We coat silicon wafers with metal films for a small chip line, and our present coaters cannot clean a wafer and lay three metals without exposing it to air.
We want a sputtering deposition system, complete with its power supplies and controls.

1. It takes 200 mm wafers from standard 25-slot cassettes, which an operator loads by hand at one end, under filtered air.
2. In one stay under vacuum it heats each wafer to at least 150 °C, cleans it with argon, and coats it with titanium, copper and aluminium.
3. It delivers at least 15 finished wafers an hour.
4. Base pressure is 1e-7 mbar or lower. It must take our stock of ISO-F200 cryopumps, KF40 valves and KF25 gauges, and our KF50 roughing line.
5. Every vessel wall carries full atmospheric pressure with a factor of 2 against yield.
6. Machine and electrical racks stand within 3.3 x 3.6 m, doors shut, and under 2.2 m high. Roughing pump, helium compressors and chiller stand elsewhere, but draw their power from the machine.
7. Dry mass is at most 2,200 kg. The process cabinet must roll into place on a hard floor.
8. The house gives 208 V three-phase, five-wire, 150 A; cooling water; deionised water at up to 5.17 bar; argon, nitrogen and compressed air.
9. One person opens the coating vessel and changes its targets without a crane.
10. Opening any door of the process cabinet, or its vessel, stops motion and process power.

We expect to order 12 a year. This is a premium machine: clean vacuum and uptime come before price. The maker is a machining and sheet-metal shop with one large portal mill. There is no money for dies, moulds or casting patterns, and its ordinary mills take pieces up to about 600 mm long.

The designer's answer:

## What 15 wafers an hour and 150 A decide

One wafer at a time leaves 4 minutes for pumping, heating, etching, three films and cooling. Two side by side leave 8. Two 200 mm wafers need a carrier 480 mm wide, and this sets the width of targets, slits and vessels.

The supply limits the number of pumps. Each cryopump's compressor has a 20 A branch, so six would take 120 of the 150 A.

| Question | Chosen | Alternative | Why it loses |
|---|---|---|---|
| Layout | One long chamber behind a load lock; a pallet scans under fixed targets | Heating, etch, three metals and a lock round a vacuum robot | Six pumped vessels leave 30 A for the process |
| Wafers per pallet | Two | One | 4 minutes per cycle |
| Scan drive | Chain inside, motor outside on a rotary feedthrough | Push rod through the end wall | 1,290 mm of rod outside makes the cabinet alone 3.8 m long; 3.6 m is allowed |
| Chamber | Milled from one block | Welded plates | About 5 m of vacuum-tight seam to weld and test |
| Opening | Hinged lid with a self-locking actuator | Lifting by hand | About 1.2 kN at the free edge |

The price of one chamber is that three metals share its gas. Under each target hangs a folded shield with a shaped opening, which limits the stray metal but does not stop all of it.

## A lid that is mostly holes

The lid carries three cathodes and the etch source's window. It is 35 mm of 6061-T6, and the chamber's inner walls are 650 mm apart. Cathodes at 205 mm pitch leave ribs 64 mm wide.

- Load on a rib: 0.1013 N/mm² x 205 mm = 20.8 N/mm.
- Moment: 20.8 x 650² / 8 = 1.10 million N mm.
- With the seal grooves and screw holes taken out through the full depth, 43 mm of width remains: 1.10 million / (43 x 35² / 6) = 125 MPa. Yield is about 275 MPa.

By itself such a rib sags about 3 mm. The cathodes stiffen it by an amount I cannot work out simply. Its slope lifts the lid about 0.2 mm at the rim seal, so I use a 7 mm cord with 1.6 mm of squeeze.

I estimate the equipped lid at 230 kg, with its centre 395 mm from the hinge. The actuator pushes at 320 mm: 230 x 9.81 x 395 / 320 = 2.8 kN, and it is rated 6 kN. The lid opens 50 degrees under the roof, and a 12 mm plunger then locks it.

## Carrying wafers without dirt from above

The robot sets wafers on pins in the lock. A two-level elevator raises a pallet under them, and lamps heat the wafers through quartz. A fork on the scan carriage then fetches the pallet through the inner slit valve.

Rails, chain and carriage all lie below the wafers. The 200 W motor gives 0.64 N m; through 20:1 and a 28.9 mm sprocket radius that is about 440 N before losses. At 3,000 rpm the carriage runs at 450 mm/s. Travel is 1,290 mm, from the lock to clear of the last target.

The hot pallet grows about 0.85 mm sideways at the fork's pins (205 mm x 23e-6 x 180 K). Its slots therefore point to its centre, and it stays centred.

## Targets: 1,000 V, heat and a 1.5 mm gap

Targets are 560 x 127 x 10 mm and reach 68 mm past the outer wafer edges. They hang 80 mm above the wafers. An earthed shield stands 1.5 mm from their sides, too close for a glow.

The copper cathode bodies are live, so deionised water cools them, in series through plastic hose. Two 10 kW supplies put perhaps 14 kW into this water. At 12 l/min the rise is 14,000 / (0.2 x 4,186) = 17 K. The hose elbows are only 6.5 mm in bore, so 12 l/min at 5.17 bar needs a test, and wider elbows if it falls short.

## A frame that parts at the waist

The frame is 50 x 50 x 3 mm tube, parted at 943 mm. Vessels are lowered onto the open lower half, and the upper half then drops over six spigots. Four 500 kg castors carry a cabinet of about 1,400 kg; six screw feet take over once it is in place.

## Twelve a year: saw, laser and mill

| Pieces | Material | Process | What it asks of the shape |
|---|---|---|---|
| Posts, rails, beams | S235 tube | Saw, drill, tap, weld, powder coat | Square ends; vents where a tube is welded shut |
| Doors, roofs, panels | DC01 sheet | Laser, some folded, powder coat | Corner reliefs at the bends |
| Hood, bulkhead, drip pan | Stainless 304 | Laser, some folded | Left bare for the clean side |
| Chamber, lock, lid | 6061-T6 | Portal mill | Round pocket corners; ports from outside |
| Pump necks, nipples | 6061-T6 | Turn, weld | A seat in the vessel wall |
| Carriage, cathode bodies | 6061-T6, copper | Router, light cuts | Over 600 mm, too long for the mills |
| Fork tines, hinge arms | Stainless 304 | Mill | Profiles cut from plate or flat bar |
| Pallets | 6061-T6 | Mill, hard anodise | Flat, open pockets |
| Insulators | PEEK, alumina | Route, mill or turn; press and grind | Plain plates and collars |
| Coil, bias rail | Copper tube | Bend | One radius per piece |

The chamber block weighs about 620 kg and the finished chamber about 160 kg. I accept the chips in exchange for a body without long welds.

Bought: cryopumps, gate and slit valves, robot, motors, rails, chain, feedthroughs, bellows, power supplies, matching networks, quartz windows, seals, breakers and door hardware.

## Order of building

1. Weld and coat the frame halves; fit feet, castors and pans.
2. Bolt down the chamber, then inner slit valve, lock and outer slit valve.
3. Fit lifts, scan drive, rails, carriage and shields.
4. Hang gates and cryopumps; connect the foreline.
5. Build up the lid and hinge it on; close the lock; leak-test.
6. Drop on the upper frame; fit bulkhead, controls, hood and robot.
7. Fit water and gas panels, then pipe the cabinet; fit the roofs, finish the wiring, build and connect the racks, and hang the doors last.

## Check against the ten needs

1. **Wafers and loading: met; clean air at the cassettes: missed.** Two 25-slot cassettes stand in the filtered hood, but the filter's 835 mm wide outlet ends about where they begin. Before release it must be widened to reach over them.
2. **One stay under vacuum: met in layout; 150 °C to be tested.** The lamps draw 12 A x 208 V = 2.5 kW. A 2 kg pallet needs 2 x 900 x 130 = 234 kJ, or about 5 minutes if a third of the heat arrives.
3. **15 wafers an hour: to be tested.** Two DC supplies serve three cathodes, so only two metals can run at once. Heating takes about 5 of a pallet's 8 minutes; a time plan for venting, loading and pumping has still to be drawn up.
4. **Ports: met. 1e-7 mbar: to be tested.** The ports are ISO-F200, KF40, KF25 and KF50. With an estimated 1,100 l/s at the chamber, leaks and outgassing may reach 1.1e-4 mbar l/s.
5. **Factor of 2: to be tested.** It is 2.2 at the lid's ribs. The copper cathode bodies also close the vessel, with an 8 mm floor under the magnets: 0.101 x 141² / 8 / (8² / 6) = 24 MPa. Copper softened by brazing may yield at 50 MPa, which leaves nothing in hand beyond the factor of 2. Test brazed samples, and thicken this floor if they yield sooner. The other walls and the quartz windows are still to be calculated. The lid's sag must be measured under vacuum too.
6. **Space: met.** 2.92 x 3.28 m over latches, the rack computer's open flap and foreline; 1.96 m high. Four of the 11 power sockets are left for roughing pump, two compressors and chiller.
7. **Mass: estimated at 1,900 kg, to be weighed. Rolling: not shown.** On an uneven floor two castors on a diagonal may carry nearly everything, 1,400 / 2 = 700 kg each, which is over their 500 kg. Weigh the load on each, and fit castors for at least 700 kg.
8. **Supply: power to be tested; vacuum for the robot missing.** The working load is an estimated 45 kW, or 125 A at a power factor of 1; below 0.83 it exceeds 150 A, so the real factor is needed. The branch currents add up to 203 A, so the control sequence must keep all loads from running together. The robot's suction needs a vacuum that the house doesn't list: add an ejector, or ask the buyer for a line.
9. **One-person service: met by calculation.** The actuator lifts the lid with 2.8 of its 6 kN. The heaviest target, copper, weighs 6.4 kg.
10. **Interlocks: missed for air-driven motion.** Eleven door sensors and a lid switch cut the servo drives, robot, lamps and process power. The lid's own actuator has to run while the lid is open, so the lid switch cannot stop it. A relay on the interlock board, held in by the door sensors alone, feeds it, and the lid moves only with every door shut. The air-driven gates and etch lift are not in this chain. Before release, door sensors and lid switch must also cut off the air to these cylinders and hold gates and lift where they stand, and a test must show that they stay put. Which valves can trap the air in all five cylinders, and how long a shut gate stays tight on it, has still to be worked out.

Trade-offs still open:

- The cassette doors are in the same chain, so changing a cassette pauses the process; the time plan must allow for it.
- Targets face down, so flakes can fall on wafers if shields are changed late; tests must set the interval.
- The actuator lifts one end of the lid, so the far corner lags; if the hinges bind, it needs a second actuator.

The main drip pan starts 430 mm behind the end doors, and the pan under the water panel is only 112 mm wide. Some hoses run ahead of the one and beside the other, and a leak there would make the floor at the doors slippery, so a further pan must go under these hoses before release. How the drain hose and the generators' pair of hoses pass through it to the floor, and where its water runs to, has still to be worked out. From there the generators' hoses lie on the floor, without a pan, as far as their rack. They can leak there and, like the five cable conduits on the floor, trip someone. Hoses and conduits need separate covered troughs.

The model still lacks this further pan, the troughs, the wider filter outlet, the stronger castors, a vacuum source for the robot and the air cut-off that need 10 calls for.

design.py (build123d, millimetres) builds the pieces and their assembly, and ends with product, the parts list, where each made piece names the folder of its shop programs. Its other words: bodies: what moves as one, the first standing still; joins: how the copies of a body hold; joints: a tree, each at 0 in the pose drawn; stops: copies that meet at the end of a range; loops: pins that close a linkage; couples: gears, screws, belts and cables; springs: their two ends; order: each copy with the way it comes from, and how far; show: about six seconds of the product at work; yearly: how many are made in a year; spec: the ratings, loads, sizes and flows of such a product; drives: what moves each axis; tools: tool points with their payload; unit: two parts of one bought reducer or screw; harnesses: wires and cables with their ends, holds and runs, cut to length. Part 1 of 10:

FILE: design.py
"""In-line wafer sputtering deposition system: process cabinet, loading hood, power rack and generator rack."""

import math
from contextlib import contextmanager

from build123d import *


# ---- Cabinet frame
WIDTH, LENGTH = 1398, 2282
TUBE, TUBE_WALL = 50, 3
WELD_VENT = 7  # lets the air out of a tube that is welded shut
BASE_Z, WAIST_Z, TOP_Z = 100, 943, 1948  # underside, seam between lower and upper frame, top
MID_X, MID_Y = WIDTH / 2, 1111  # the wafers' lane; the middle posts
POST_XS, POST_YS = (TUBE / 2, WIDTH - TUBE / 2), (TUBE / 2, MID_Y, LENGTH - TUBE / 2)
SPAN, BAY_A, BAY_B = WIDTH - 2 * TUBE, MID_Y - 1.5 * TUBE, LENGTH - MID_Y - 1.5 * TUBE
JAMB_Y, JAMB_INSET, JAMB_HOLE_YS = 460, 23, (-17, 15)
SPIGOT, SPIGOT_RISE, SPIGOT_LEAD = 43.4, 50, 2
CASTOR_YS, CASTOR_X, CASTOR_PAD = (450, 1980), 520, 15
FOOT_PLATE = 12
ROOF_PITCH, ROOF_INSET = 450, 3
ROOF_FAN, ROOF_FAN_HOLES = (172, 51), [(0, -81), (0, 81)]
PAN, PAN_Y, PAN_HOLE_X, PAN_BEND = (1284, 1770, 25), 1315, 400, 3
PAN_COLLAR, PAN_COLLAR_Y, PANEL_PAN, PANEL_PAN_AT, LEAK_SENSOR = (76.1, 2, 25), 1180, (112, 435, 20), (1341, 272.5), (28, 12)
PAN_HOLES = [(-PAN_HOLE_X, CASTOR_YS[0] - PAN_Y), (PAN_HOLE_X, CASTOR_YS[1] - PAN_Y)]
SHEET, PANEL = 1.5, 2.5

# ---- Doors
DOOR_ZS, DOOR_DEEP, DOOR_BEND = (100, 1950), 22, 2
HINGE_SIDE, HINGE_OUT, HINGE_POST = 11, 13, 17  # axis from the door's edge, the frame's face, the post's middle
HINGE_HALF, HINGE_R, HINGE_PIN, HINGE_LUG = 53.5, 8, 20, 30
HINGE_PEG, HINGE_SCREW = HINGE_FIXINGS = 44, 24  # each half has a peg and a screw
HINGE_ZS = [205 + 543 * k for k in range(4)]
FAR_HINGE_ZS = HINGE_ZS[::3]
DOOR_SWING, DOOR_AJAR = 100, 9
DOOR_A, DOOR_B, END_DOOR, SERVICE_DOOR = 514, 544, 645, 580
SIDE_PULL, END_PULL = (71, 1119), (54, 1194)  # from the free edge, height
TOP_LATCH, LOW_LATCH = (42, 1878), (45, 200)
PULL, PULL_CUT = (50, 132), (44, 124)
LATCH_D, LATCH_GRIP, LATCH_CAM = 19, DOOR_DEEP / 2 + HINGE_OUT + TUBE + 0.3, 62
PIPE_CUT, PIPE_CUT_Z = (124, 116), 977
SENSOR_D, SENSOR_HEAD, SENSOR_BARREL, SENSOR_XS = 12, 19.5, 62, (-150, 150)  # door sensors M12 x 1, from the middle of their rail
CATCH_D, CATCH_H = 10, HINGE_OUT + DOOR_DEEP / 2 - SHEET  # magnetic catches M10 x 1

# ---- Process chamber and load lock
VESSEL_Z, FLOOR, WALL = 985, 30, 30  # underside of both vessels
FLOOR_Z, PAD_H = VESSEL_Z + FLOOR, VESSEL_Z - WAIST_Z
CHAMBER_W, CHAMBER_L, CHAMBER_H, CHAMBER_Y = 710, 1500, 215, 1000
CHAMBER_TOP = VESSEL_Z + CHAMBER_H
BEAM_YS, CHAMBER_BOLT_X = (450, MID_Y, 1665), 320
LEDGE_X, LEDGE_Z = 280, 1065
SLIT, SLIT_FACE, SLIT_STROKE, SLIT_BODY_W, SLIT_BODY_ZS = (496, 56), 60, 66, 600, (-129, 68)
SLIT_HOLES = [((k - 1.5) * 155, z) for k in range(4) for z in (-55, 55)]
INNER_SLIT_Y, INNER_SLIT_Z, OUTER_SLIT_Z = CHAMBER_Y + CHAMBER_L / 2, 1128, 1110
LOCK_W, LOCK_L, LOCK_H, LOCK_SHIFT, LOCK_LID = 940, 360, 215, 165, 25  # its pump plenum lies toward +x
LOCK_Y = INNER_SLIT_Y + SLIT_FACE + LOCK_L / 2
OUTER_SLIT_Y = LOCK_Y + LOCK_L / 2
LOCK_BEAM_XS, LOCK_BOLT_Y = (-250, 270), 155
LOCK_BEAM, LOCK_BEAM_Y = POST_YS[2] - BEAM_YS[2] - TUBE, (POST_YS[2] + BEAM_YS[2]) / 2
LOCK_LID_HOLES = [(LOCK_SHIFT + x * (LOCK_W / 2 - 10), y * (LOCK_L / 2 - 10)) for x in (-1, 1) for y in (-1, 1)]
SLING_Z, CHAMBER_SLING_Y, LOCK_SLING_Y = 180, 670, 110  # M12 threads for hoist rings in the side walls

# ---- Argon and nitrogen
G_EIGHTH, G_QUARTER, FACE_SEAL = (9.73, 0.907), (13.16, 1.337), (14.29, 1.411)  # G1/8, G1/4, and 9/16-18 of the face seal 1/4
GAS_TUBE, GAS_BORE, GAS_BEND, NUT_REACH, MALE_GLAND, FEMALE_GLAND, GAS_INLET = (6.35, 0.9), 4.6, 16, 12, 33, 28, 22
GALLERY_X, GALLERY_D, CATHODE_GALLERY_Z, ETCH_GALLERY_Z = 314, 10, 1048, 1020  # drilled along the ledge that carries a rail
VENT_X, RELIEF_AT, G_THREE_QUARTERS = 410, (560, 60), (26.44, 1.814)
PROBE_AT, PROBE_L, PROBE_HEAD = (-60, 198), 90, 45  # the degas thermocouple, in the lock's end wall

# ---- Seals: centre line's width, length and corner radius, and the cord; round ones by diameter and cord
CHAMBER_SEAL, LOCK_SEAL = (CHAMBER_W - WALL, CHAMBER_L - WALL, 35, 7), (LOCK_W - WALL, LOCK_L - WALL, 35, 7)
SLIT_SEAL, CATHODE_SEAL, WINDOW_SEAL = (540, 127, 20, 3), (590, 157, 25, 3.5), (478, 238, 29, 3.5)
LIFT_SEAL, SHAFT_SEAL, FEEDTHROUGH_SEAL, PIN_PLATE_SEAL = (60, 3.5), (18, 1.5), (36, 3.5), (154, 3.5)
GROOVE_WIDE, GROOVE_DEEP = 1.3, 0.77  # in cords
SEAL_CLEAR = 3  # slit valves and lock are lowered this far off their seals, and then drawn up square

# ---- Pumping
ISO_OD, ISO_THICK, ISO_RECESS, ISO_BORE, ISO_TUBE, ISO_CIRCLE = 285, 16, 213, 211, 219, 260  # ISO-F200
RING_WEB, NECK, GATE_FACE, GATE_STROKE, GATE_BONNET, GATE_REACH = 3.9, 130, 80, 221, 393, 730
CRYO_VESSEL, CRYO_LONG = 270, 530
CHAMBER_PUMP_Y, LOCK_PUMP_X = 640, 465
KF = {25: (40, 26.2, 28, 24), 40: (55, 41.2, 44.5, 40), 50: (75, 52.2, 57, 47.8)}  # outside, recess, tube, bore
KF_CLAMPS = {25: (55, 31), 40: (70, 47)}
PORT_Z, NIPPLES, NIPPLE_SEAT, ANGLE_VALVE = 1120, {25: 50, 40: 90}, 10, 65
ROUGH_Y, GAUGE_YS, GAUGES = 900, (560, 680), {"Wide range gauge": (63, 106), "Capacitance gauge": (82, 140)}
ROUGH_REACH = NIPPLES[40] + RING_WEB + ANGLE_VALVE
FORE_D, RISER, RISER_D, JACKET = 50.8, 66, 40, (78, 200)
FORE_X, FORE_Z = MID_X + CHAMBER_W / 2 + ROUGH_REACH, PORT_Z - ANGLE_VALVE - RING_WEB - RISER
FORE_MOUTH, FORE_YS = -95, (-80, 1700)
RISER_YS = (ROUGH_Y, LOCK_Y - LOCK_L / 2 - ROUGH_REACH)
PIPE_CLAMP_HOLES = [(-35, 0), (35, 0)]
CRYO_Z = VESSEL_Z - NECK - GATE_FACE - 2 * RING_WEB
REGEN_VALVE, REGEN_REACH, REGEN_YS, REGEN_BEND = (FORE_X - MID_X - LOCK_PUMP_X, 70, CRYO_VESSEL + 45), 50, (1000, 1200), 100  # roughing of the cryopumps

# ---- Pallets and scan
WAFER, WAFER_T, WAFER_XS = 200, 0.725, (-112, 112)
PALLET, PALLET_Z, POCKET_DEEP, POCKET_LEAD, PALLET_PIN_Y = (480, 240, 8), 1125, 3, 2, 100
PALLET_SLOT, SHELF_PIN_X, SHELF_PIN_Y, SHELF_T = (10, 6.2), 231, 82, 5
PIN_CIRCLE, PIN_TOP, PIN_LONG, PIN_D, PIN_PLATE_D, PIN_PLATE_H, PIN_PLATE_CIRCLE = 120, 1108, 65, 3.02, 170, 41, 64
PIN_PLATE_PORTS, PIN_PLATE_CHANNEL, PIN_PLATE_COVER, PIN_PLATE_STUB = [(0, -57), (0, 57)], (47, 67, 20), (44, 70, 4), 20  # channel and cover: radii and depth
RAIL_X, RAIL_L, RAIL_H, RAIL_SEAT = 298, 1420, 28, 9.7
RAIL_HOLES = [(0, 180 * (k - 3.5)) for k in range(8)]
CARRIAGE, BLOCK_PITCH, BLOCK_HOLES = (636, 126, 20), 62, (26, 26)
TINE_X, TINE_W, TINE_T, FORK_REACH, TINE_SCREW_YS = 205, 24, 12, 345, (-45, 45)
BUFFER_X = 262
PALLET_Y, PALLET_Y_MIN = 1090, 700
CARRIAGE_Y, CARRIAGE_Z = PALLET_Y - FORK_REACH, LEDGE_Z + RAIL_H
CHAIN_PITCH, TEETH, ROLLER, STRAIGHT_LINKS = 9.525, 19, 6.35, 142
SPROCKET_R = CHAIN_PITCH / 2 / math.sin(math.pi / TEETH)
CHAIN_X, CHAIN_Z, CHAIN_SPAN, DRIVE_Y = 235, 1030, (STRAIGHT_LINKS + 0.5) * CHAIN_PITCH, 325
CHAIN_INNER, CHAIN_PLATES, CHAIN_HALF, CHAIN_PIN = 2.86, 5.4, 6.75, 3.28  # ISO 606 06B-1: half widths inside, over the plates and over the pins
IDLER_Y, TENSIONER_HOLES, GUIDE_HOLES = DRIVE_Y + CHAIN_SPAN, [(0, -45), (0, -70)], [(0, -540), (0, 0), (0, 540)]
DOG_X, DOG_HOLES, LINK_PINS = 268, [(0, -18), (0, 18)], [(0, -CHAIN_PITCH / 2), (0, CHAIN_PITCH / 2)]
FEEDTHROUGH_CIRCLE, LANTERN_CIRCLE, MOTOR_CIRCLE, SCAN_LANTERN, LIFT_LANTERN = 58, 108, 70, 160, 80
GEARBOX_L, GEAR_RATIO = 98, 20
LANTERN_PILOT, FEEDTHROUGH_BORE = (94, 3), 22
SCAN_COUPLING, LIFT_COUPLING = (49, 59, 22, 14), (40, 44, 14, 17)  # across, long, hub, and how far above the motor's flange
FLOOR_SHIELD, FLOOR_SHIELD_Y, FLOOR_SHIELD_HOLES, SHIELD_POST, SHIELD_STUD = (510, 640, 35), 1100, (300, 560), 40, 20
RAIL_SHIELD, RAIL_SHIELD_SCREWS = (75, 76, 18), 560  # roof, height, foot
ROUGHING_NOTCH = (70, 28, 22)  # long, from the ledge, into the roof
RAIL_SHIELD_HOLES = [(GALLERY_X, -RAIL_SHIELD_SCREWS / 2), (GALLERY_X, RAIL_SHIELD_SCREWS / 2)]

# ---- Deposition bias: a sprung brush on the insulated fork slides along a water-cooled RF rail in an earthed trough
BIAS_XS, BIAS_YS, BIAS_Z, BIAS_LEG, BIAS_BEND, BIAS_THREAD, BIAS_NUT = (-266, -202), (370, 1230), 1040, 93, 24, (20, 1.5), 24
BIAS_X, TROUGH, TROUGH_GAP, TROUGH_SCREW_YS, TROUGH_SEAT = sum(BIAS_XS) / 2, (86, 33), 2, (440, 800, 1160), 10
SADDLE, SADDLE_YS = (11, 10), (470, 850)
FORK_INSULATOR, TINE_ROOT_W, FORK_GAP = (20, 106, 6), 40, 2
SHOE_ARM, SHOE_ARM_XS, SHOE_SCREW_ZS = (10, 20, 5), (-TINE_X - 8, -TINE_X + 8), (9, 18)  # its leg across x and y, its top's thickness
SHOE_L, SHOE_BEND, SHOE_SET, BRUSH = 50, 1.6, 4, (6, 16, 8)  # the shoe is bent 4 degrees further than it sits: 2.9 mm and 6.6 N on the brush
DEPOSITION_MATCH, DEPOSITION_MATCH_AT, DEPOSITION_MATCH_HOLES = (200, 110, 110), (-190, 1210), [(-110, 0), (110, 0)]
DEPOSITION_PORT_ZS, DEPOSITION_JACK, DEPOSITION_CONTROL = (-66, -46), (-20, -90), (25, -92)

# ---- Lifts under the etch platen and the lock's elevator; heights from the vessel's underside
ETCH_Y, ETCH_STROKE, ELEVATOR_STROKE, SCREW_LEAD = 1560, 100, 80, 4
LIFT_PLATE, BELLOWS, SHAFT_FOOT, SHAFT_TOP, SHAFT_D, SHAFT_BORE = 16, (59, 39, 160), 36, 35, 37, 14.2
BELLOWS_Z, BELLOWS_RINGS = -LIFT_PLATE - BELLOWS[2], 54
YOKE_Z = BELLOWS_Z - SHAFT_FOOT - LIFT_PLATE
GUIDE_ROD, ETCH_GUIDE_ROD, GUIDE_AT, BALL_BUSH = 250, 340, [(-78, 0), (78, 0)], (24, 30)
LIFT_BASE_Z, ETCH_BASE_Z = (-2 * LIFT_PLATE - rod for rod in (GUIDE_ROD, ETCH_GUIDE_ROD))
LIFT_HOLES, SHAFT_CIRCLE, FOOT_CIRCLE, NUT_CIRCLE, SUPPORT_CIRCLE = (100, 80), 30, 50, 32, 42
CYLINDER_L, CYLINDER_HOLES, ROD_OUT = 145, (46.5, 46.5), 28
PLATEN, PLATEN_LAYERS, PLATEN_HOLES, PLATEN_SINK, PLATEN_GAP = (366, 234), (20, 15, 20), (300, 170), 8, 2
ELEVATOR, COMB_X, COMB_HOLES, SHELF_RISES = (520, 240, 10), 251, [(0, -70), (0, 70)], (25, 60)

# ---- Water and RF bias of the etch platen: one twin-bore stem carries both up the lift shaft
PLATEN_COVER, PLATEN_CHANNEL = 8, (8, 5)
PLATEN_COURSE = [(5.5, 0), (40, 0), (40, -85), (115, -85), (115, -45), (165, -45), (165, 45), (115, 45), (115, 85), (75, 85), (75, 40)]  # one half
EXTENSION, FEED_BOX, FEED_ROOF, FEED_FLOOR, FEED_BOX_HOLES = YOKE_Z - ETCH_BASE_Z - ROD_OUT, (76, 56), 8, 10, (67, 100)
FEED_Z, FEED_YS, FEED_PORTS, FEED_SCREW_Z, FEED_PIN_Z = YOKE_Z - FEED_ROOF - 8, (-18, 14), [(-5, -29), (5, -44)], -6.5, -36
STEM_D, STEM_NECK, STEM_BORE, STEM_BORES, STEM_SOCKETS, STEM_SEAL = 12, (9.55, 8.2), 3, [(-2, 0), (2, 0)], (22, 6), (11, 1.5)
SLEEVE = (14, 1, SHAFT_TOP + sum(PLATEN_LAYERS[:2]) - FEED_Z)  # across, wall, long
STEM_L = SLEEVE[2] + sum(STEM_SOCKETS)

# ---- Top plate, cathodes, etch source and degas lamps
TOP_PLATE = 35
PLATE_TOP = CHAMBER_TOP + TOP_PLATE
CATHODE_YS = [PALLET_Y + 205 * k for k in (-1, 0, 1)]
TARGET, TARGET_T, DARK_SPACE, SHIELD_WALL = (560, 127), 10, 1.5, 5
TARGET_HOLES, TARGET_SINK, TARGET_FOIL, SHIELD_MOUTH = [(127 * k, y) for k in range(-2, 3) for y in (-57.5, 57.5)], 5, 0.2, (550, 106)
APERTURE_SHIELD, APERTURE = (620, 200, 50), [(120, 44), (175, 48), (210, 58), (240, 58)]  # a quarter of the opening, which widens where the plume thins
CATHODE, INSULATOR_T, CATHODE_TOP, CATHODE_DROP, MAGNET_H = (630, 196), 10, 25, 14, 31
CATHODE_HOLES = [(x, y) for x in (-260, 0, 260) for y in (-89, 89)]
YOKE_HOLES, SHIELD_HOLES = [(-306, 0), (306, 0)], (360, 156)
STUB, STUB_AT, STUB_Z, ELBOW = (12, 1, 60.5), [(-243, 0), (243, 0)], 0.5, (32, 10)  # an elbow's mouth: out from the stub's top, and up
BUSH_COLLAR, YOKE_EYES = 9, [(-150, 23.5), (150, -23.5)]
HOSE_Z, HOSE_XS, HOSE_BLOCK, HOSE_BLOCK_AT, HOSE_BLOCK_HOLES = STUB_Z + STUB[2] + ELBOW[1], (30, -30), (90, 20, 86), (213, -320), [(-12, -20), (12, -20)]
WATER_BAR, MATCH_PORT_ZS = 5.17, (25, 50)
POWER_STUD_AT, STUD_TOP, SELECTOR_HOLES = (-130, -89), 45, (80, 360)
CATHODE_COVER, COVER_POSTS = (690, 630, 111.5), (660, 410)
WINDOW, WINDOW_ROOM, WINDOW_OPENING, HOUSE_H, HOUSE_HOLES = (500, 260, 25), 1.5, (460, 220), 90, (544, 200)
CUSHION_T, WINDOW_TAPE, WINDOW_PAD_T, WINDOW_PAD_SQUEEZE = 0.5, 1.3, 3, 0.4  # PTFE under a window, tape round it, silicone over it
WINDOW_TOP = CUSHION_T + WINDOW[2]
LINER, LINER_SEAT, LINER_FRAME, LINER_FRAME_HOLES = (448, 234, 3), (451, 237, 3.5), (510, 266), (486, 200)
COIL_D, COIL_WALL, COIL_BEND, COIL_LEADS, MATCH_HOLES = 8, 1, 24, [(-130, -30), (-205, -30)], (460, 180)
LAMP_PITCH, LAMP_L, LAMP_DROP, LAMP_BAR, LAMP_BAR_HOLES = 65, 227, 40, (430, 14, 50), [(-200, 0), (200, 0)]
LAMP_XS, LAMP_HOUSE_H = [x + k * LAMP_PITCH for x in WAFER_XS for k in (-1, 0, 1)], HOUSE_H + 8
SHOE_T, CONTACT_T, CONTACT_PRESS, CONTACT_HOLES = 0.8, 0.5, 0.3, [(x + k * LAMP_PITCH / 2, 0) for x in WAFER_XS for k in (-1, 1)]
LAMP_PROUD, CONTACT_LEDGE, CONTACT_SET = 3.5, 10, 3.5  # the fingers are bent 3.5 degrees further than they sit, and follow a lamp that is 2 long or short
COOLING_TUBE, COOLING_COURSE, COOLING_BEND = (7.94, 0.8), [(300, -55), (-215, -55), (-215, 55), (300, 55)], 30
CUT_OUT_AT, CUT_OUT_HOLES, CUT_OUT_H = (-100, 0), [(0, -16), (0, 16)], 24
LID_AXIS_X, LID_AXIS_Z, LID_SWING = CHAMBER_W / 2 + 40, CHAMBER_TOP + TOP_PLATE / 2, 50
LID_ARM_Y, LID_LUG_Y, LUG_FOOT, LUG_SCREW_ZS, ARM_SCREW_XS = 520, 563.2, 27, (-90, -55), (-90, -57)
ACTUATOR_X, ACTUATOR_Y, ACTUATOR_ZS, ACTUATOR_SHUT, CLEVIS = 75, 215, (695, 1170), 470, 28
LOCK_PIN_R, LOCK_PIN_ANGLE, LOCK_PIN_STROKE = 60, 55, 15  # the pin that holds the open lid for service
LID_SWITCH_X, LID_SWITCH_Z, LID_SWITCH_HOLES = ACTUATOR_X - 40, ACTUATOR_ZS[1] + 35, [(-10, -40), (10, -40)]
BRACKET_HOLES, ACTUATOR_POST = [(-20, 60), (20, 60), (-20, 90), (20, 90)], 503

# ---- Loading hood and its stand
HOOD_DEEP, HOOD_Z, HOOD_FLANGE, DECK_T = 405, 956, 55, 2
HOOD_Y, HOOD_H, DECK_Z = LENGTH + HOOD_DEEP / 2, TOP_Z - HOOD_Z, HOOD_Z + SHEET + DECK_T
HOOD_WINDOW, HOOD_WINDOW_AT, HOOD_WINDOW_HOLES = (256, 178), (2543, 1128), (230, 152)
FRONT_HOLES = [(x * (MID_X - 20), z) for x in (-1, 1) for z in (40, HOOD_H / 2, HOOD_H - 40)]
FILTER_UNIT, FILTER_HOLES = (875, 350, 130), (840, 320)
LEG_X, LEG_T, LEG_REACH, LEG_TOP, GUARD, GUARD_Z = 35, 8, 243, 552, (322, 236, 30), 558
SHELF_Z, SHELF_L, STAND_SPAN = 490, 690, WIDTH - 2 * (LEG_X + LEG_T)
CASSETTE_X, CASSETTE_Z, STAND_W = 500, 1055, 264
SLOT_FIRST, SLOT_PITCH, SLOT_WIDE = 25.4, 6.35, 1.8  # wafer slots 200
CASSETTE_DOOR, CASSETTE_DOOR_ZS, CASSETTE_HINGE_X, CASSETTE_HINGE_ZS = 320, (1020, 1420), 640, (1100, 1340)
CASSETTE_PULL, CASSETTE_PANE, PANE_FROM_HINGE = (40, 1220), (190, 300), 140
CASSETTE_SENSOR_X, CASSETTE_CATCH_X, CASSETTE_LINTEL_Z = 365, 335, 1397
BULKHEAD_GLANDS, FILTER_INLET_DROP, SCREEN_SOCKETS = [(-474, 1640), (-404, 1850)], 94.5, [(150, -60), (150, -20)]
BULKHEAD_TIE_ZS = range(1040, 1701, 220)
SCREEN, SCREEN_Z, SCREEN_HOLES, HOOD_STOP = (400, 300), 1560, (380, 280), (290, 1560)

# ---- Wafer robot
ROBOT_Y, ROBOT_Z, ROBOT_HOLES, ROBOT_BODY = 2440, SHELF_Z + DECK_T, (230, 120), 455
LINK, HAND, ROBOT_STROKE, ROBOT_RISEN = 150, 280, 200, 45
ARM_Z = 975 + ROBOT_RISEN
FOREARM_Z, WRIST_Z, BLADE_Z, BLADE_T = ARM_Z + 38, ARM_Z + 71, ARM_Z + 91, 2
BLADE_HOLES = [(55, -18), (55, 18), (80, -18), (80, 18)]
SUCTION_XS, SUCTION_GROOVE, WRIST_REACH = (67.5, HAND - 5), (3, 0.8), 90
WRIST_HOME, WRIST_IN_LOCK = (WAFER_XS[0], 185), (WAFER_XS[0], LOCK_Y + HAND - ROBOT_Y)

# ---- Water panel: places are across from its middle, and height
WATER_Y, UTILITY_YS, STRIP_YS = 240, (2, 450), (454, 500)
LARGE_VALVES = [(111, 671), (110, 398), (171, 272)]  # house loop 2, house loop 1, deionised
SMALL_VALVES = [(49, 582), (49, 457)]
FLOW_INDICATORS, INDICATOR_D, INDICATOR_HOLES = [(0, 641), (-48, 308), (48, 308)], 48, [(0, -30), (0, 30)]
WATER_PORT_Z, DATA_PLATE, DATA_PLATE_AT = 170, (101, 144), (-161, 542)
WATER_PORTS = [(-164, "Brass", 37), (-120, "Brass", 41), (-69, "Air", 0), (-26, "Air", 35), (26, "Steel", 24), (69, "Steel", 31), (120, "Steel", 40), (164, "Steel", 44)]  # with the elbow's lean
VALVE_SIZES = {"large": (30, 38, 76, 28), "small": (20, 27, 52, 25)}  # neck, nut across flats, handle's tail and point
VALVE_STEM = 0.45  # of the neck's diameter
HOSE_BORES, MAIN_HOSE, BRANCH_HOSE = {4: 2.5, 6: 4, 8: 5, 12: 8}, 12, 8
UNION_BACK, Y_PIECE_PORTS, Y_PIECE_L, INDICATOR_PORTS, INDICATOR_BACK = -28, [(0, 0), (0, 28)], 40, [(-15, 0), (15, 0)], -56
HEADER, HEADER_Z, HEADER_HOLES, HEADER_XS, HEADER_YS = (50, 170, 30), 640, [(0, -76), (0, 76)], (-13, 13), (-55, -30, -5, 20, 45)
UNION_SIZES = {"large": (19, 24, 12.7), "small": (11, 16, 6.35)}  # thread, across flats, tube

# ---- Gas box and control plate
GAS_BOX, GAS_BOX_Y, GAS_BOX_Z, GAS_BOX_HOLES = (390, 600, 130), 182, 1450, [(y, z) for y in (-250, 250) for z in (35, 105)]
STICK_XS, STICK_AXIS, STICK_TOP, REGULATOR_L, GAS_VALVE_L, CONTROLLER_L = (-70, 70), 12.7, 270, 94, 71, 124
STICK_FOOT = STICK_TOP - REGULATOR_L - CONTROLLER_L - 2 * GAS_VALVE_L
REGULATOR_HOLES, GAS_VALVE_HOLES, CONTROLLER_HOLES = [(-14, 0), (14, 0)], [(-9, -9), (9, 9)], [(-34.5, -9), (34.5, 9)]
CONTROL_PLATE, CONTROL_X, CONTROL_Z, CONTROL_HOLE_X = (560, 833), 390, (BASE_Z + WAIST_Z) / 2, 250
DRIVE_AT, DRIVE_HOLES, DRIVE_DEEP, DRIVE_SOCKETS = [(-155, 190), (200, 190)], [(0, -78), (0, 78)], 170, [(0, 45), (0, 0), (0, -45)]  # motor, encoder, mains
CONTROL_RAIL_YS, CONTROL_RAIL_RISE = (190, -40), 7.5
ISLAND, ISLAND_PORTS, ISLAND_INLET = (160, 90, 75), [(16 * (k - 4), y) for k in range(9) for y in (14, -14)], (0, 40)
STATION, STATION_SOCKETS = (170, 100, 70), [(26 * (k - 2.5), y) for k in range(6) for y in (30, 0, -30)]
DISTRIBUTOR, DISTRIBUTOR_SOCKETS = (70, 100, 70), [(x, y) for x in (-15, 15) for y in (30, 0, -30)]
DISTRIBUTOR_INLETS, STATION_INLETS, ISLAND_SOCKET = [(20, 35), (-20, 35)], [(-20, 35), (20, 35), (60, 35)], (-30, 40)
DRIVE_LINKS, PLATE_EARTH = [(0, 40), (0, 80), (0, 120)], (255, -130)  # under a drive: bus in, bus out, enable
PLATE_TIES, TIE_SLOT, RING_T = [(200, -330), (200, -200), (260, 60), (-230, -130), (260, 330)], (5, 14), 1.5

# ---- Interlock board
BOARD, BOARD_T, BOARD_AT, BOARD_HOLES, BOARD_RISE, BOARD_ROW = (240, 100), 1.6, (-30, -290), (228, 88), 6, 38
BOARD_PORTS = {  # each header's place, pitch and nets
    "J1": ((82, BOARD_ROW), 5.08, ["+24V", "0V", "STOP1_A", "STOP1_B", "STOP2_A", "STOP2_B", "LAMPS_A", "LAMPS_B"]),  # distribution box
    "J2": ((36, BOARD_ROW), 5.08, ["+24V_IO", "0V", "+24V_ACT"]),  # remote station's supply; the door sensors' relay switches +24V_ACT, for the lid actuator alone
    "J3": ((-8, BOARD_ROW), 3.81, ["DOORS_OK", "LID_OK", "VACUUM_OK", "HOUSE1_OK", "HOUSE2_OK", "DI_OK", "0V"]),  # remote station's inputs
    "J4": ((-44, BOARD_ROW), 3.81, ["MOTION", "0V"]),  # servo drives
    "J5": ((-82, BOARD_ROW), 3.81, ["+24V_AUX", "0V", "STOP1_A", "STOP1_B", "STOP2_A", "STOP2_B", "+24V_LOOP", "DOORS", "0V", "MOTION", "0V"]),  # hood, doors, robot
    "J6": ((-80, -BOARD_ROW), 3.81, ["+24V_LOOP", "VACUUM", "0V"]),  # gauge's set point
    "J7": ((-20, -BOARD_ROW), 3.81, ["+24V_LOOP", "LID"]),  # lid switch
    "J8": ((30, -BOARD_ROW), 3.81, [net for loop in ("HOUSE2", "DI", "HOUSE1") for net in ("+24V_LOOP", "0V", loop)]),  # flow switches
    "J9": ((85, -BOARD_ROW), 3.81, ["DC_A", "DC_B", "RF_A", "RF_B"]),  # generators
}

# ---- Ladders under the beams, to whose strips the cables and hoses are tied, and the actuators' ports
LADDER_T, LADDER_STRIP, LADDER_RUNG = 5, 10, 30
LADDER_Z = WAIST_Z - TUBE - LADDER_T
SIGNAL_X, POWER_X, AIR_X = CABLE_LANES = 190, 260, 330
PILOT_X, WATER_X = HOSE_LANES = 1270, 1325
RISER_X, RISER_Y = sum(HOSE_LANES) / 2, MID_Y + TUBE / 2 + LADDER_T
SUPPLY_Y, PILOT_Y = CROSS_LANES = 90, 130
TIE_YS, TIE_XS = range(350, 2051, 170), range(560, 1101, 180)
RISER_BAR, RISER_BAR_ZS, RISER_ARM_ZS, NITROGEN_Z = 16, (230, 1070), (400, 800), 400
NITROGEN_X, NITROGEN_REACH, NITROGEN_PORTS = 1331, 44, [(8, 27), (8, 9), (6, -9), (6, -27)]  # each outlet's hose and height
LACING_D, LACING_INSET, LACING_BEND = 8, 150, 40
LACING_Z = TOP_Z - TUBE - LACING_D / 2
SLIT_SWITCH_Z, GATE_SWITCH_Y, CYLINDER_SWITCH_Z, ROBOT_LINK_X = -250, GATE_BONNET + 95, -CYLINDER_L / 2, 26
SLIT_AIR_X, SLIT_AIR_ZS, GATE_AIR_X, GATE_AIR_YS = -149, (-270, -300), 63, (GATE_BONNET + 35, GATE_BONNET + 65)
THROTTLE_AIR_Y = GATE_BONNET + 125
CYLINDER_AIR_Y, CYLINDER_AIR_ZS, ROUGH_AIR_Z, PILOT_HOLE_Z = -58, (-12, 12 - CYLINDER_L), 130, 102
SERVO_LONGS, SERVO_SOCKET_Y, ROBOT_SOCKET_Y, ROBOT_SOCKET_ZS, ACTUATOR_SOCKET = {"Elevator": 136, "Scan": 80}, 39, -110, (92, 52), (-50, 0, 18)

# ---- Racks: x from the rack's middle, y from its front, which looks the same way as the hood
RACK_W, RACK_D, RACK_Z, RACK_WALL = 586, 915, 80, 2
POWER_RACK, POWER_TOP, GENERATOR_RACK, GENERATOR_TOP = (2400, 3100), 1738, (2585, 1660), 1550
UNIT, UNIT_Z, RACK_PANEL, RACK_HOLES, RACK_FACE, RACK_PANEL_T = 44.45, 156.5, 482.6, 465, 13, 3  # 19 inch rack
RACK_OPENING = 450  # IEC 60297
UNIT_HOLES, POWER_UNITS, GENERATOR_UNITS = (6.35, 22.225, 38.1), 34, 30
SIDE_PROUD, SIDE_DEEP, SIDE_SCREWS = 8, 30, (11, 330)
BRACE_W, BRACE_X, BRACE_ZS = 20, 250, (560, 1000, 1420)
CASE_W, CASE_GAP, MOUNTING_RAIL_T = 434, 1.5, 3
RUNNER_SPAN, RUNNER_H, RUNNER_XS, RUNNER_WIDE = 475, 45, (196, 222), 700  # a runner narrows behind the cases
TIE_BAR_X, TIE_BAR_H, TIE_BAR_DEEP = RUNNER_XS[1] - LACING_D / 2, 850, 802
RACK_DOOR, RACK_DOOR_ZS, RACK_HINGE_ZS, RACK_PULL = 480, (133, 1685), (330, 910, 1490), (50, 1000)
RACK_LATCH = (110, 175)
BREAKER_UNIT, BREAKER_UNITS = 21, 13
BREAKER_Z = UNIT_Z + BREAKER_UNIT * UNIT
MAIN_AT, MAIN_FRONT, MAIN_HOLES, MAIN_KNOB_X = (-129, 346), (93, 74), [(-17.5, -70), (17.5, 70)], 12  # places on the breaker panel, from its lower edge
STOP_AT, BUTTONS_AT = (-129, 170), [(-129 + 39.5 * k, 91) for k in (-1, 0, 1)]
BREAKER_X, BREAKER_ROWS, BREAKER_W, BREAKER_NOSE = 66, (117, 268, 419), 54, 45
BREAKER_XS = [BREAKER_X + BREAKER_W * (k - 1.5) for k in range(4)]
BOX_W, BOX_D, BOX_ZS, BOX_PLATE_Y = 440, 560, (12, 535), 86
BOX_FLOOR = BOX_ZS[0] - DECK_T
BOX_HOLES = [(x, 51 + 148 * k) for x in (-210, 210) for k in range(4)]
DIN_L, DIN_RISE, DIN_HOLES = 250, 42, [(-117, 0), (117, 0)]
SOCKETS_AT, SOCKET_HOLES = [(95 * (i - 1.5), 115 + 160 * j) for i in range(4) for j in range(3)], (32, 103)
CONTROL_SOCKET_AT, SOCKET_PLATE_TAB = SOCKETS_AT[1], (60, 15)  # the floor's tab: wide, and the height of its thread
BOX_GLANDS, SET_POINT_GLAND, EARTH_BAR, EARTH_BAR_Y = [(60, 510), (115, 510)], (-70, 325), (25, 5, 1300), 700
EARTH_BAR_HOLES = [(0, z - BRACE_ZS[1]) for z in BRACE_ZS[::2]]
EARTH_TAPS, FUSES_AT = [-100 - 40 * k for k in range(6)], [(180, 510), (-185, 265)]
CASE_DEPTHS = {"Controller subrack": 300, "Keyboard drawer": 550, "Rack computer": 480, "Battery supply": 600}
FLAP_XS, FLAP_Z = (-5, 217), 6
GENERATORS, GENERATOR_D = (("RF generator", 0, 4), ("Cathode supply", 4, 3), ("Cathode supply", 7, 3), ("RF generator", 10, 4), ("RF generator", 18, 4)), 720  # lowest unit, units
TAILS_AT, TAIL_OUT, TAIL_LEAN, TAIL_L, HOSE_D = [(180, 40), (125, 40)], 55, 30, 85, 19
MANIFOLD, MANIFOLD_X, MANIFOLD_HOLES, BARB_XS, BARB_ZS, BARB_L = (150, 90, 70), 100, [(-64, -35), (64, 35)], (-45, 0, 45), (-20, -52), 25
BARBS_AT = [(x, -1) for x in BARB_XS[::-1]] + [(x, 1) for x in BARB_XS[1:]]  # below or above, for each generator
GENERATOR_MAINS, GENERATOR_JACK, GENERATOR_PORTS = (-75, 55, 20), (-115, 100), [(-50, 112), (0, 112), (50, 112)]  # ports: network, bus in, bus out
GENERATOR_INTERLOCKS = [(-160, 105), (-190, 105)]  # in, and on to the next

# ---- Inside the distribution box
POLE_PITCH, BREAKER_TERMINAL, COMB_FEED, COMB_BRACKET = 18, (42.5, 20), (-54, 57), 6
MAIN_POLES, MAIN_LUG_Y, MAIN_LUG = (-35, 0, 35), 46, (100, 30, 14)
CONTACTOR, CONTACTOR_Y, CONTACTOR_HOLES = (120, 158, 136), 150, [(-55, 72), (55, -72)]
CONTACTOR_LINE_Z, CONTACTOR_OUTLETS, CONTACTOR_COIL = 85, [(-55, z) for z in (45, 80, 115)], (20, 110)
BOX_RAIL_AT, SECOND_RAIL_AT, BOX_RAIL_RISE, BOX_RAIL_T = (195, -365), (108, -365), 15, 1.5  # on the left wall and on the right
BOX_DEVICES = {"Control supply": (-88, (70, 125, 120)), "Lamp controller": (-25, (45, 100, 105)), "Safety relay": (11, (22.5, 100, 110)), "Terminal strip": (74, (100, 60, 50))}
SECOND_DEVICES = {"Lamp contactor": (-40, (54, 85, 60)), "Feed fuse": (10, (17.5, 85, 60))}
FACE_TERMINAL, CONTROL_FUSE, CONTROL_FUSE_AT, CONTROL_FUSE_HOLES = 30, (20, 76, 36), (-203, 315), [(0, -44), (0, 44)]
STRIP_GROUPS, WIRE_Z = range(-38, 39, 19), 30  # the groups along the terminal strip; all wires enter this far from the rail
CONTROL_WIRE_Z, STRIP_TIER, BOX_TIES = 65, 9, (130, 280, 425)
BRANCH_TIES = [(BOX_ZS[0], 170), *((y - 77, 229) for y in BREAKER_ROWS[1:])]  # height and depth at which each row's wires are tied
BOX_BAR_X, BOX_BAR_W, BOX_BAR_STRAP = -50, 24, 20
INLET_AT, INLET_D, EARTH_HOLE, GLAND_D = (-129, 270), 63, (170, 510), 20

COARSE = {3: 0.5, 4: 0.7, 5: 0.8, 6: 1, 8: 1.25, 10: 1.5, 12: 1.75, 16: 2}
UP, DOWN, LEFT, RIGHT, FRONT, BACK = (0, 0, 1), (0, 0, -1), (-1, 0, 0), (1, 0, 0), (0, -1, 0), (0, 1, 0)
CENTRE, CUT = [(0, 0)], Mode.SUBTRACT


# ================================================================ Features
# Places across an axis are (x, y) for Z, (y, z) for X and (x, z) for Y; a and b are the ends along it.


def spot(axis, u, v, along):
    return {"Z": (u, v, along), "X": (along, u, v), "Y": (u, along, v)}[axis]


def corners(wide, long):
    return [(u * wide / 2, v * long / 2) for u in (-1, 1) for v in (-1, 1)]


def polar(radius, angle):
    return radius * math.cos(math.radians(angle)), radius * math.sin(math.radians(angle))


def bolt_circle(d, count=4, start=45):
    return [polar(d / 2, start + 360 * k / count) for k in range(count)]


def around(centres, pattern):
    return [(u + du, v + dv) for u, v in centres for du, dv in pattern]


def block(x0, x1, y0, y1, z0, z1, mode=Mode.ADD):
    with Locations(((x0 + x1) / 2, (y0 + y1) / 2, (z0 + z1) / 2)):
        Box(abs(x1 - x0), abs(y1 - y0), abs(z1 - z0), mode=mode)


def raise_sketch(sketch, a, b, axis="Z", mode=Mode.ADD):
    plane = {"Z": Plane.XY.offset(a), "X": Plane.YZ.offset(a), "Y": Plane.XZ.offset(-a)}[axis]
    extrude(plane * sketch, amount=abs(b - a), dir=spot(axis, 0, 0, math.copysign(1, b - a)), mode=mode)


def boss(d, a, b, at=CENTRE, axis="Z", mode=Mode.ADD):
    with BuildSketch() as section:
        with Locations(*at):
            Circle(d / 2)
    raise_sketch(section.sketch, a, b, axis, mode)


def drill(d, a, b, at=CENTRE, axis="Z"):
    boss(d, a, b, at, axis, CUT)


def tap(thread, a, b, at=CENTRE, axis="Z"):
    """A blind thread from the face at a to b, and the core hole under it; thread is a metric size, or diameter and pitch."""
    d, pitch = thread if isinstance(thread, tuple) else (thread, COARSE[thread])
    drill(d, a, b, at, axis)
    drill(core_size(d, pitch), a, b + math.copysign(math.ceil(2 * pitch), b - a), at, axis)


def core_size(d, pitch):
    return round(d - pitch, 1)


def pad(wide, long, radius, a, b, at=CENTRE, axis="Z", mode=Mode.ADD, rim=0):
    """A rectangle with round corners; with rim, only a band of that width inside its outline."""
    with BuildSketch() as section:
        with Locations(*at):
            RectangleRounded(wide, long, radius) if radius else Rectangle(wide, long)
            if rim:
                RectangleRounded(wide - 2 * rim, long - 2 * rim, radius - rim, mode=CUT)
    raise_sketch(section.sketch, a, b, axis, mode)


def pocket(wide, long, radius, a, b, at=CENTRE, axis="Z", rim=0):
    pad(wide, long, radius, a, b, at, axis, CUT, rim)


def prism(outline, a, b, axis="Z", mode=Mode.ADD, radius=0):
    with BuildSketch() as section:
        Polygon(*outline, align=None)
        if radius:
            fillet(section.vertices(), radius)
    raise_sketch(section.sketch, a, b, axis, mode)


def hexagon(flats, a, b, at=CENTRE, axis="Z", mode=Mode.ADD):
    prism(around(at, bolt_circle(flats / math.cos(math.pi / 6), 6, 30)), a, b, axis, mode)


def sector(radius, start, end, a, b, mode=Mode.ADD):
    with BuildSketch() as section:
        Circle(radius)
        Polygon((0, 0), *[polar(2 * radius, start + (end - start) * k / 3) for k in range(4)], align=None, mode=Mode.INTERSECT)
    raise_sketch(section.sketch, a, b, "Z", mode)


def turned(*profile, mode=Mode.ADD):
    with BuildSketch(Plane.XZ) as section:
        Polygon(*profile, align=None)
    revolve(section.sketch, Axis.Z, mode=mode)


def folded(line, t, a, b, axis, radius=None):
    """Sheet along a middle line with square turns; the inside radius is one thickness unless it is given."""
    radius = radius or t
    ways = [(Vector(q) - Vector(p)).normalized() for p, q in zip(line, line[1:])]
    lefts = [Vector(-way.Y, way.X) * t / 2 for way in ways]
    shifts = [lefts[0], *(p + q for p, q in zip(lefts, lefts[1:])), lefts[-1]]
    left, right = ([Vector(p) + shift * side for p, shift in zip(line, shifts)] for side in (1, -1))
    with BuildSketch() as section:
        Polygon(*right, *left[::-1], align=None)
        for k in range(1, len(line) - 1):
            inner, outer = (left, right) if ways[k - 1].cross(ways[k]).Z > 0 else (right, left)
            fillet(section.vertices().sort_by_distance(inner[k])[0], radius)
            fillet(section.vertices().sort_by_distance(outer[k])[0], radius + t)
    raise_sketch(section.sketch, a, b, axis)


def tray(wide, long, deep, t=SHEET, radius=None):
    """A sheet on z = 0 with four flanges folded up; the corners close to 0.3 and are relieved at the bends."""
    relief = (radius or t) + t + 0.5
    with BuildPart() as part:
        for across, along, axis in ((wide, long, "Y"), (long, wide, "X")):
            side, bent, flat = (across - t) / 2, along / 2 - relief, along / 2 - t - 0.3
            folded([(-side, deep), (-side, t / 2), (side, t / 2), (side, deep)], t, -bent, bent, axis, radius)
            pad(t, deep - relief, 0, -flat, flat, [(s * side, (deep + relief) / 2) for s in (-1, 1)], axis)
    return part.part


def box_tube(a, b, axis, wall=TUBE_WALL):
    pad(TUBE, TUBE, wall + 2, a, b, axis=axis, rim=wall)


def seal_groove(seal, face, into, at=CENTRE, axis="Z"):
    """The groove for a seal in the face at that height; into is the side on which the metal lies. The ring hugs the inner wall."""
    cord = seal[-1]
    with BuildSketch() as section:
        with Locations(*at):
            for grow, mode in (((2 * GROOVE_WIDE - 1) * cord, Mode.ADD), (-cord, CUT)):
                if len(seal) == 2:
                    Circle((seal[0] + grow) / 2, mode=mode)
                else:
                    RectangleRounded(seal[0] + grow, seal[1] + grow, seal[2] + grow / 2, mode=mode)
    raise_sketch(section.sketch, face, face + into * GROOVE_DEEP * cord, axis, CUT)


def channel(course, radius, wide, a, b):
    """A milled groove of even width along a course with round turns."""
    with BuildLine(mode=Mode.PRIVATE) as middle:
        FilletPolyline(*course, radius=radius)
    raise_sketch(Face(middle.wire().offset_2d(wide / 2)), a, b, mode=CUT)


def bent_tube(course, radius, d, wall=0, mode=Mode.ADD):
    with BuildLine(mode=Mode.PRIVATE) as middle:
        FilletPolyline(*course, radius=radius)
    with BuildSketch(Plane(course[0], z_dir=Vector(course[1]) - Vector(course[0]))) as section:
        Circle(d / 2)
        if wall:
            Circle(d / 2 - wall, mode=CUT)
    sweep(section.sketch, middle.wire(), mode=mode)


def kf_port(size, long, tube=None, bore=None):
    """A KF flange with its face on z = 0 and its tube up to long."""
    outside, recess = KF[size][:2]
    tube, bore = tube or KF[size][2], bore or KF[size][3]
    back = 3 + math.tan(math.radians(15)) * (outside - tube) / 2
    with BuildPart() as part:
        turned((bore / 2, 2.5), (recess / 2, 2.5), (recess / 2, 0), (outside / 2, 0), (outside / 2, 3), (tube / 2, back), (tube / 2, long), (bore / 2, long))
    return part.part


def tapped(d, a, b, at=CENTRE, axis="Z", male=False, pitch=None):
    return [{"male": male, "d": d, "pitch": pitch or COARSE[d], "from": spot(axis, u, v, a), "to": spot(axis, u, v, b)} for u, v in at]


def port_thread(thread, a, b, at=CENTRE, axis="Z", male=True):
    return tapped(thread[0], a, b, at, axis, male, thread[1])


def facing(origin, z_dir, x_dir=None):
    return Plane(origin, x_dir=x_dir or (BACK if z_dir[0] else RIGHT), z_dir=z_dir).location


def captive_screws(screw, at, seat):
    """They turn in their bought unit, and come with it; one piece with it"""
    with Locations(*((x, y, seat) for x, y in at)):
        add(screw)


ISO_HOLES = bolt_circle(ISO_CIRCLE, 12, 15)


# ================================================================ Standard parts


def make_cap_screw(d, long, vented=False):
    with BuildPart() as part:
        boss({3: 5.5, 4: 7, 5: 8.5, 6: 10, 8: 13, 10: 16, 12: 18}[d], 0, d)
        boss(d, -long, 0)
        hexagon({3: 2.5, 4: 3, 5: 4, 6: 5, 8: 6, 10: 8, 12: 10}[d], 0.45 * d, d, mode=CUT)
        if vented:
            drill(d / 4, -long, d)
    return part.part


def make_button_screw(d, long, vented=False):
    head, high, key = {3: (5.7, 1.65, 2), 4: (7.6, 2.2, 2.5), 5: (9.5, 2.75, 3), 6: (10.5, 3.3, 4)}[d]
    with BuildPart() as part:
        with BuildSketch(Plane.XZ):
            with BuildLine():
                Polyline((0.4 * d, high), (0, high), (0, -long), (d / 2, -long), (d / 2, 0), (head / 2, 0), (head / 2, 0.15 * high))
                RadiusArc((0.4 * d, high), (head / 2, 0.15 * high), 0.6 * head)
            make_face()
        revolve(axis=Axis.Z)
        hexagon(key, 0.4 * high, high, mode=CUT)
        if vented:
            drill(d / 4, -long, high)
    return part.part


def make_flange_screw(d, long):
    flange, flats, high = {6: (14.2, 10, 6.6)}[d]  # DIN 6921
    with BuildPart() as part:
        turned((0, -long), (d / 2, -long), (d / 2, 0), (flange / 2, 0), (flange / 2, 1.1), (flats / 2 - 0.5, 2.2), (0, 2.2))
        hexagon(flats, 1, high)
    return part.part


def make_push_in_fitting(thread, tube, flats):
    with BuildPart() as part:
        boss(thread[0], -6, 0)
        hexagon(flats, 0, 5)
        boss(tube + 5, 5, 18)
        boss(tube + 3, 18, 20)  # release collar
        drill(tube - 2, -6, 20)
        drill(tube, 4, 20)
    return part.part


def make_seal(seal):
    """An O-ring about z = 0, as it lies in its groove."""
    with BuildPart() as part:
        if len(seal) == 2:
            Torus(seal[0] / 2, seal[1] / 2)
        else:
            with BuildSketch(mode=Mode.PRIVATE) as course:
                RectangleRounded(*seal[:3])
            path = course.sketch.wire()
            with BuildSketch(Plane(path @ 0, x_dir=UP, z_dir=path % 0)):
                Circle(seal[3] / 2)
            sweep(path=path)
    return part.part


def make_sleeve(outside, bore, long):
    with BuildPart() as part:
        boss(outside, 0, long)
        if bore:
            drill(bore, 0, long)
    return part.part


def make_clinch_nut():
    with BuildPart() as part:
        turned((2, -0.9), (2.7, -0.9), (2.7, 0), (3.95, 0), (3.95, 2), (2, 2))
    return part.part


def make_panel_nut(d, flats, high):
    with BuildPart() as part:
        hexagon(flats, 0, high)
        turned((d / 2, 0), (0.6 * flats, 0), (0.6 * flats, high - 0.06 * flats), (0.49 * flats, high), (d / 2, high), mode=Mode.INTERSECT)
    return part.part

# ================================================================ Cabinet frame


def hinge_holes(z0, z1, sides, heights=HINGE_ZS):
    return [(side * HINGE_POST, z - drop - z0) for z in heights if z0 < z < z1 for drop in HINGE_FIXINGS for side in sides]


def post(z0, z1, corner):
    """A corner post takes hinges on its -x and -y faces, a middle post two rows on its -x face."""
    with BuildPart() as part:
        box_tube(0, z1 - z0, "Z")
        for axis in "XY" if corner else "X":
            drill(4, -TUBE / 2, TUBE_WALL - TUBE / 2, hinge_holes(z0, z1, (1,) if corner else (-1, 1)), axis)
        if z0 == WAIST_Z:
            drill(9, 0, TUBE / 2, [(0, SPIGOT_RISE / 2)], "X")
    return part.part


def make_lower_corner_post():
    return post(BASE_Z, WAIST_Z, True)


def make_lower_middle_post():
    return post(BASE_Z, WAIST_Z, False)


def make_upper_corner_post():
    return post(WAIST_Z, TOP_Z, True)


def make_upper_middle_post():
    return post(WAIST_Z, TOP_Z, False)


def rail(long, top=(), side=(), back=(), bolts=(), sensors=(), wall=TUBE_WALL, thread=5):
    """Box tube along x: tapped holes in its top, its -y side and its back, holes for M10 bolts and door sensors right through, and a vent below."""
    with BuildPart() as part:
        box_tube(-long / 2, long / 2, "X", wall)
        drill(WELD_VENT, -TUBE / 2, 0, [(20 - long / 2, 0)])
        if top:
            drill(thread, 0, TUBE / 2, [(x, 0) for x in top])
        for face, row in ((-TUBE / 2, side), (TUBE / 2, back)):
            if row:
                drill(5, face, 0, [(x, 0) for x in row], "Y")
        if bolts:
            drill(11, -TUBE / 2, TUBE / 2, [(x, 0) for x in bolts])
        if sensors:
            drill(SENSOR_D, -TUBE / 2, TUBE / 2, [(x, 0) for x in sensors], "Y")
    return part.part


CONTROL_XS = [CONTROL_X - MID_X + side * CONTROL_HOLE_X for side in (-1, 1)]
BULKHEAD_XS, APRON_XS = (-600, -350, 350, 600), (-450, 450)


def make_side_rail_a():
    return rail(BAY_A)


def make_side_rail_b():
    return rail(BAY_B)


def make_roof_rail_a():
    return rail(BAY_A, top=(-ROOF_PITCH, ROOF_PITCH), sensors=SENSOR_XS)


def make_roof_rail_b():
    return rail(BAY_B, top=(-ROOF_PITCH, ROOF_PITCH), sensors=SENSOR_XS)


def make_cross_rail():
    return rail(SPAN)


def make_door_head_rail():
    return rail(SPAN, sensors=SENSOR_XS)


def make_bulkhead_rail():
    return rail(SPAN, side=BULKHEAD_XS, back=APRON_XS)


def make_castor_beam():
    return rail(SPAN, top=(-PAN_HOLE_X, PAN_HOLE_X), side=CONTROL_XS)


def make_chamber_beam():
    return rail(SPAN, top=[FORE_X - MID_X + x for x, _ in PIPE_CLAMP_HOLES], side=CONTROL_XS, bolts=(-CHAMBER_BOLT_X, CHAMBER_BOLT_X), thread=6)


def make_lock_beam():
    return rail(LOCK_BEAM, bolts=[LOCK_Y - LOCK_BEAM_Y + side * LOCK_BOLT_Y for side in (-1, 1)])


def jamb_holes(z0, z1, ys=JAMB_HOLE_YS):
    return [(y, z) for y in ys for z in (z0 + JAMB_INSET, z1 - JAMB_INSET)]


def jamb(high):
    with BuildPart() as part:
        box_tube(0, high, "Z")
        drill(4, TUBE / 2 - TUBE_WALL, TUBE / 2, jamb_holes(0, high), "X")
    return part.part


LOWER_JAMB, UPPER_JAMB = (BASE_Z + TUBE, WAIST_Z - TUBE), (WAIST_Z, TOP_Z - TUBE)


def make_lower_jamb():
    with BuildPart() as part:
        add(jamb(LOWER_JAMB[1] - LOWER_JAMB[0]))
        drill(4, -TUBE / 2, 0, around([(0, HEADER_Z - LOWER_JAMB[0])], HEADER_HOLES), "X")
    return part.part


def make_upper_jamb():
    return jamb(UPPER_JAMB[1] - UPPER_JAMB[0])


def make_post_spigot():
    """The upper frame is tacked together while its posts stand on these, so that all six enter"""
    with BuildPart() as part:
        pad(TUBE - 2 * TUBE_WALL, TUBE - 2 * TUBE_WALL, 4, -30, 0)
        pad(SPIGOT, SPIGOT, 4, 0, SPIGOT_RISE)
        chamfer(part.edges().group_by(Axis.Z)[-1], SPIGOT_LEAD)
        tap(8, SPIGOT / 2, SPIGOT / 2 - 22, [(0, SPIGOT_RISE / 2)], "X")
    return part.part


def make_foot_plate():
    with BuildPart() as part:
        pad(TUBE, TUBE, 5, -FOOT_PLATE, 0)
        drill(16, -FOOT_PLATE, 0)
    return part.part


def make_levelling_foot():
    with BuildPart() as part:
        turned((0, 0), (40, 0), (40, 5), (14, 20), (10, 26), (8, 26), (8, 135), (0, 135))
        hexagon(24, 26, 35)
    return part.part


def make_castor_pad():
    with BuildPart() as part:
        pad(80, 70, 5, -CASTOR_PAD, 0)
        drill(16, -CASTOR_PAD, 0)
    return part.part


CASTOR_AXLE = [(24, -49)]


def make_castor_fork():
    with BuildPart() as part:
        boss(16, 0, CASTOR_PAD - 1)
        boss(66, -14, 0)
        for side in (-1, 1):
            prism([(-20, -14), (20, -14), (36, -59), (12, -59)], side * 21, side * 25, "Y")
        boss(12, -25, 25, CASTOR_AXLE, "Y")
    return part.part


def make_castor_wheel():
    with BuildPart() as part:
        boss(65, -20.5, 20.5, CASTOR_AXLE, "Y")
        drill(12.1, -21, 21, CASTOR_AXLE, "Y")
    return part.part


def make_vessel_pad():
    return make_sleeve(40, 11, PAD_H)


def ladder(lanes, rungs):
    """Cut from plate: a strip along y for each lane, and rungs between them."""
    with BuildPart() as part:
        block(lanes[0] - LADDER_STRIP / 2, lanes[-1] + LADDER_STRIP / 2, rungs[0] - LADDER_RUNG / 2, rungs[-1] + LADDER_RUNG / 2, 0, LADDER_T)
        for x0, x1 in zip(lanes, lanes[1:]):
            for y0, y1 in zip(rungs, rungs[1:]):
                pocket(x1 - x0 - LADDER_STRIP, y1 - y0 - LADDER_RUNG, 8, 0, LADDER_T, [((x0 + x1) / 2, (y0 + y1) / 2)])
    return part.part
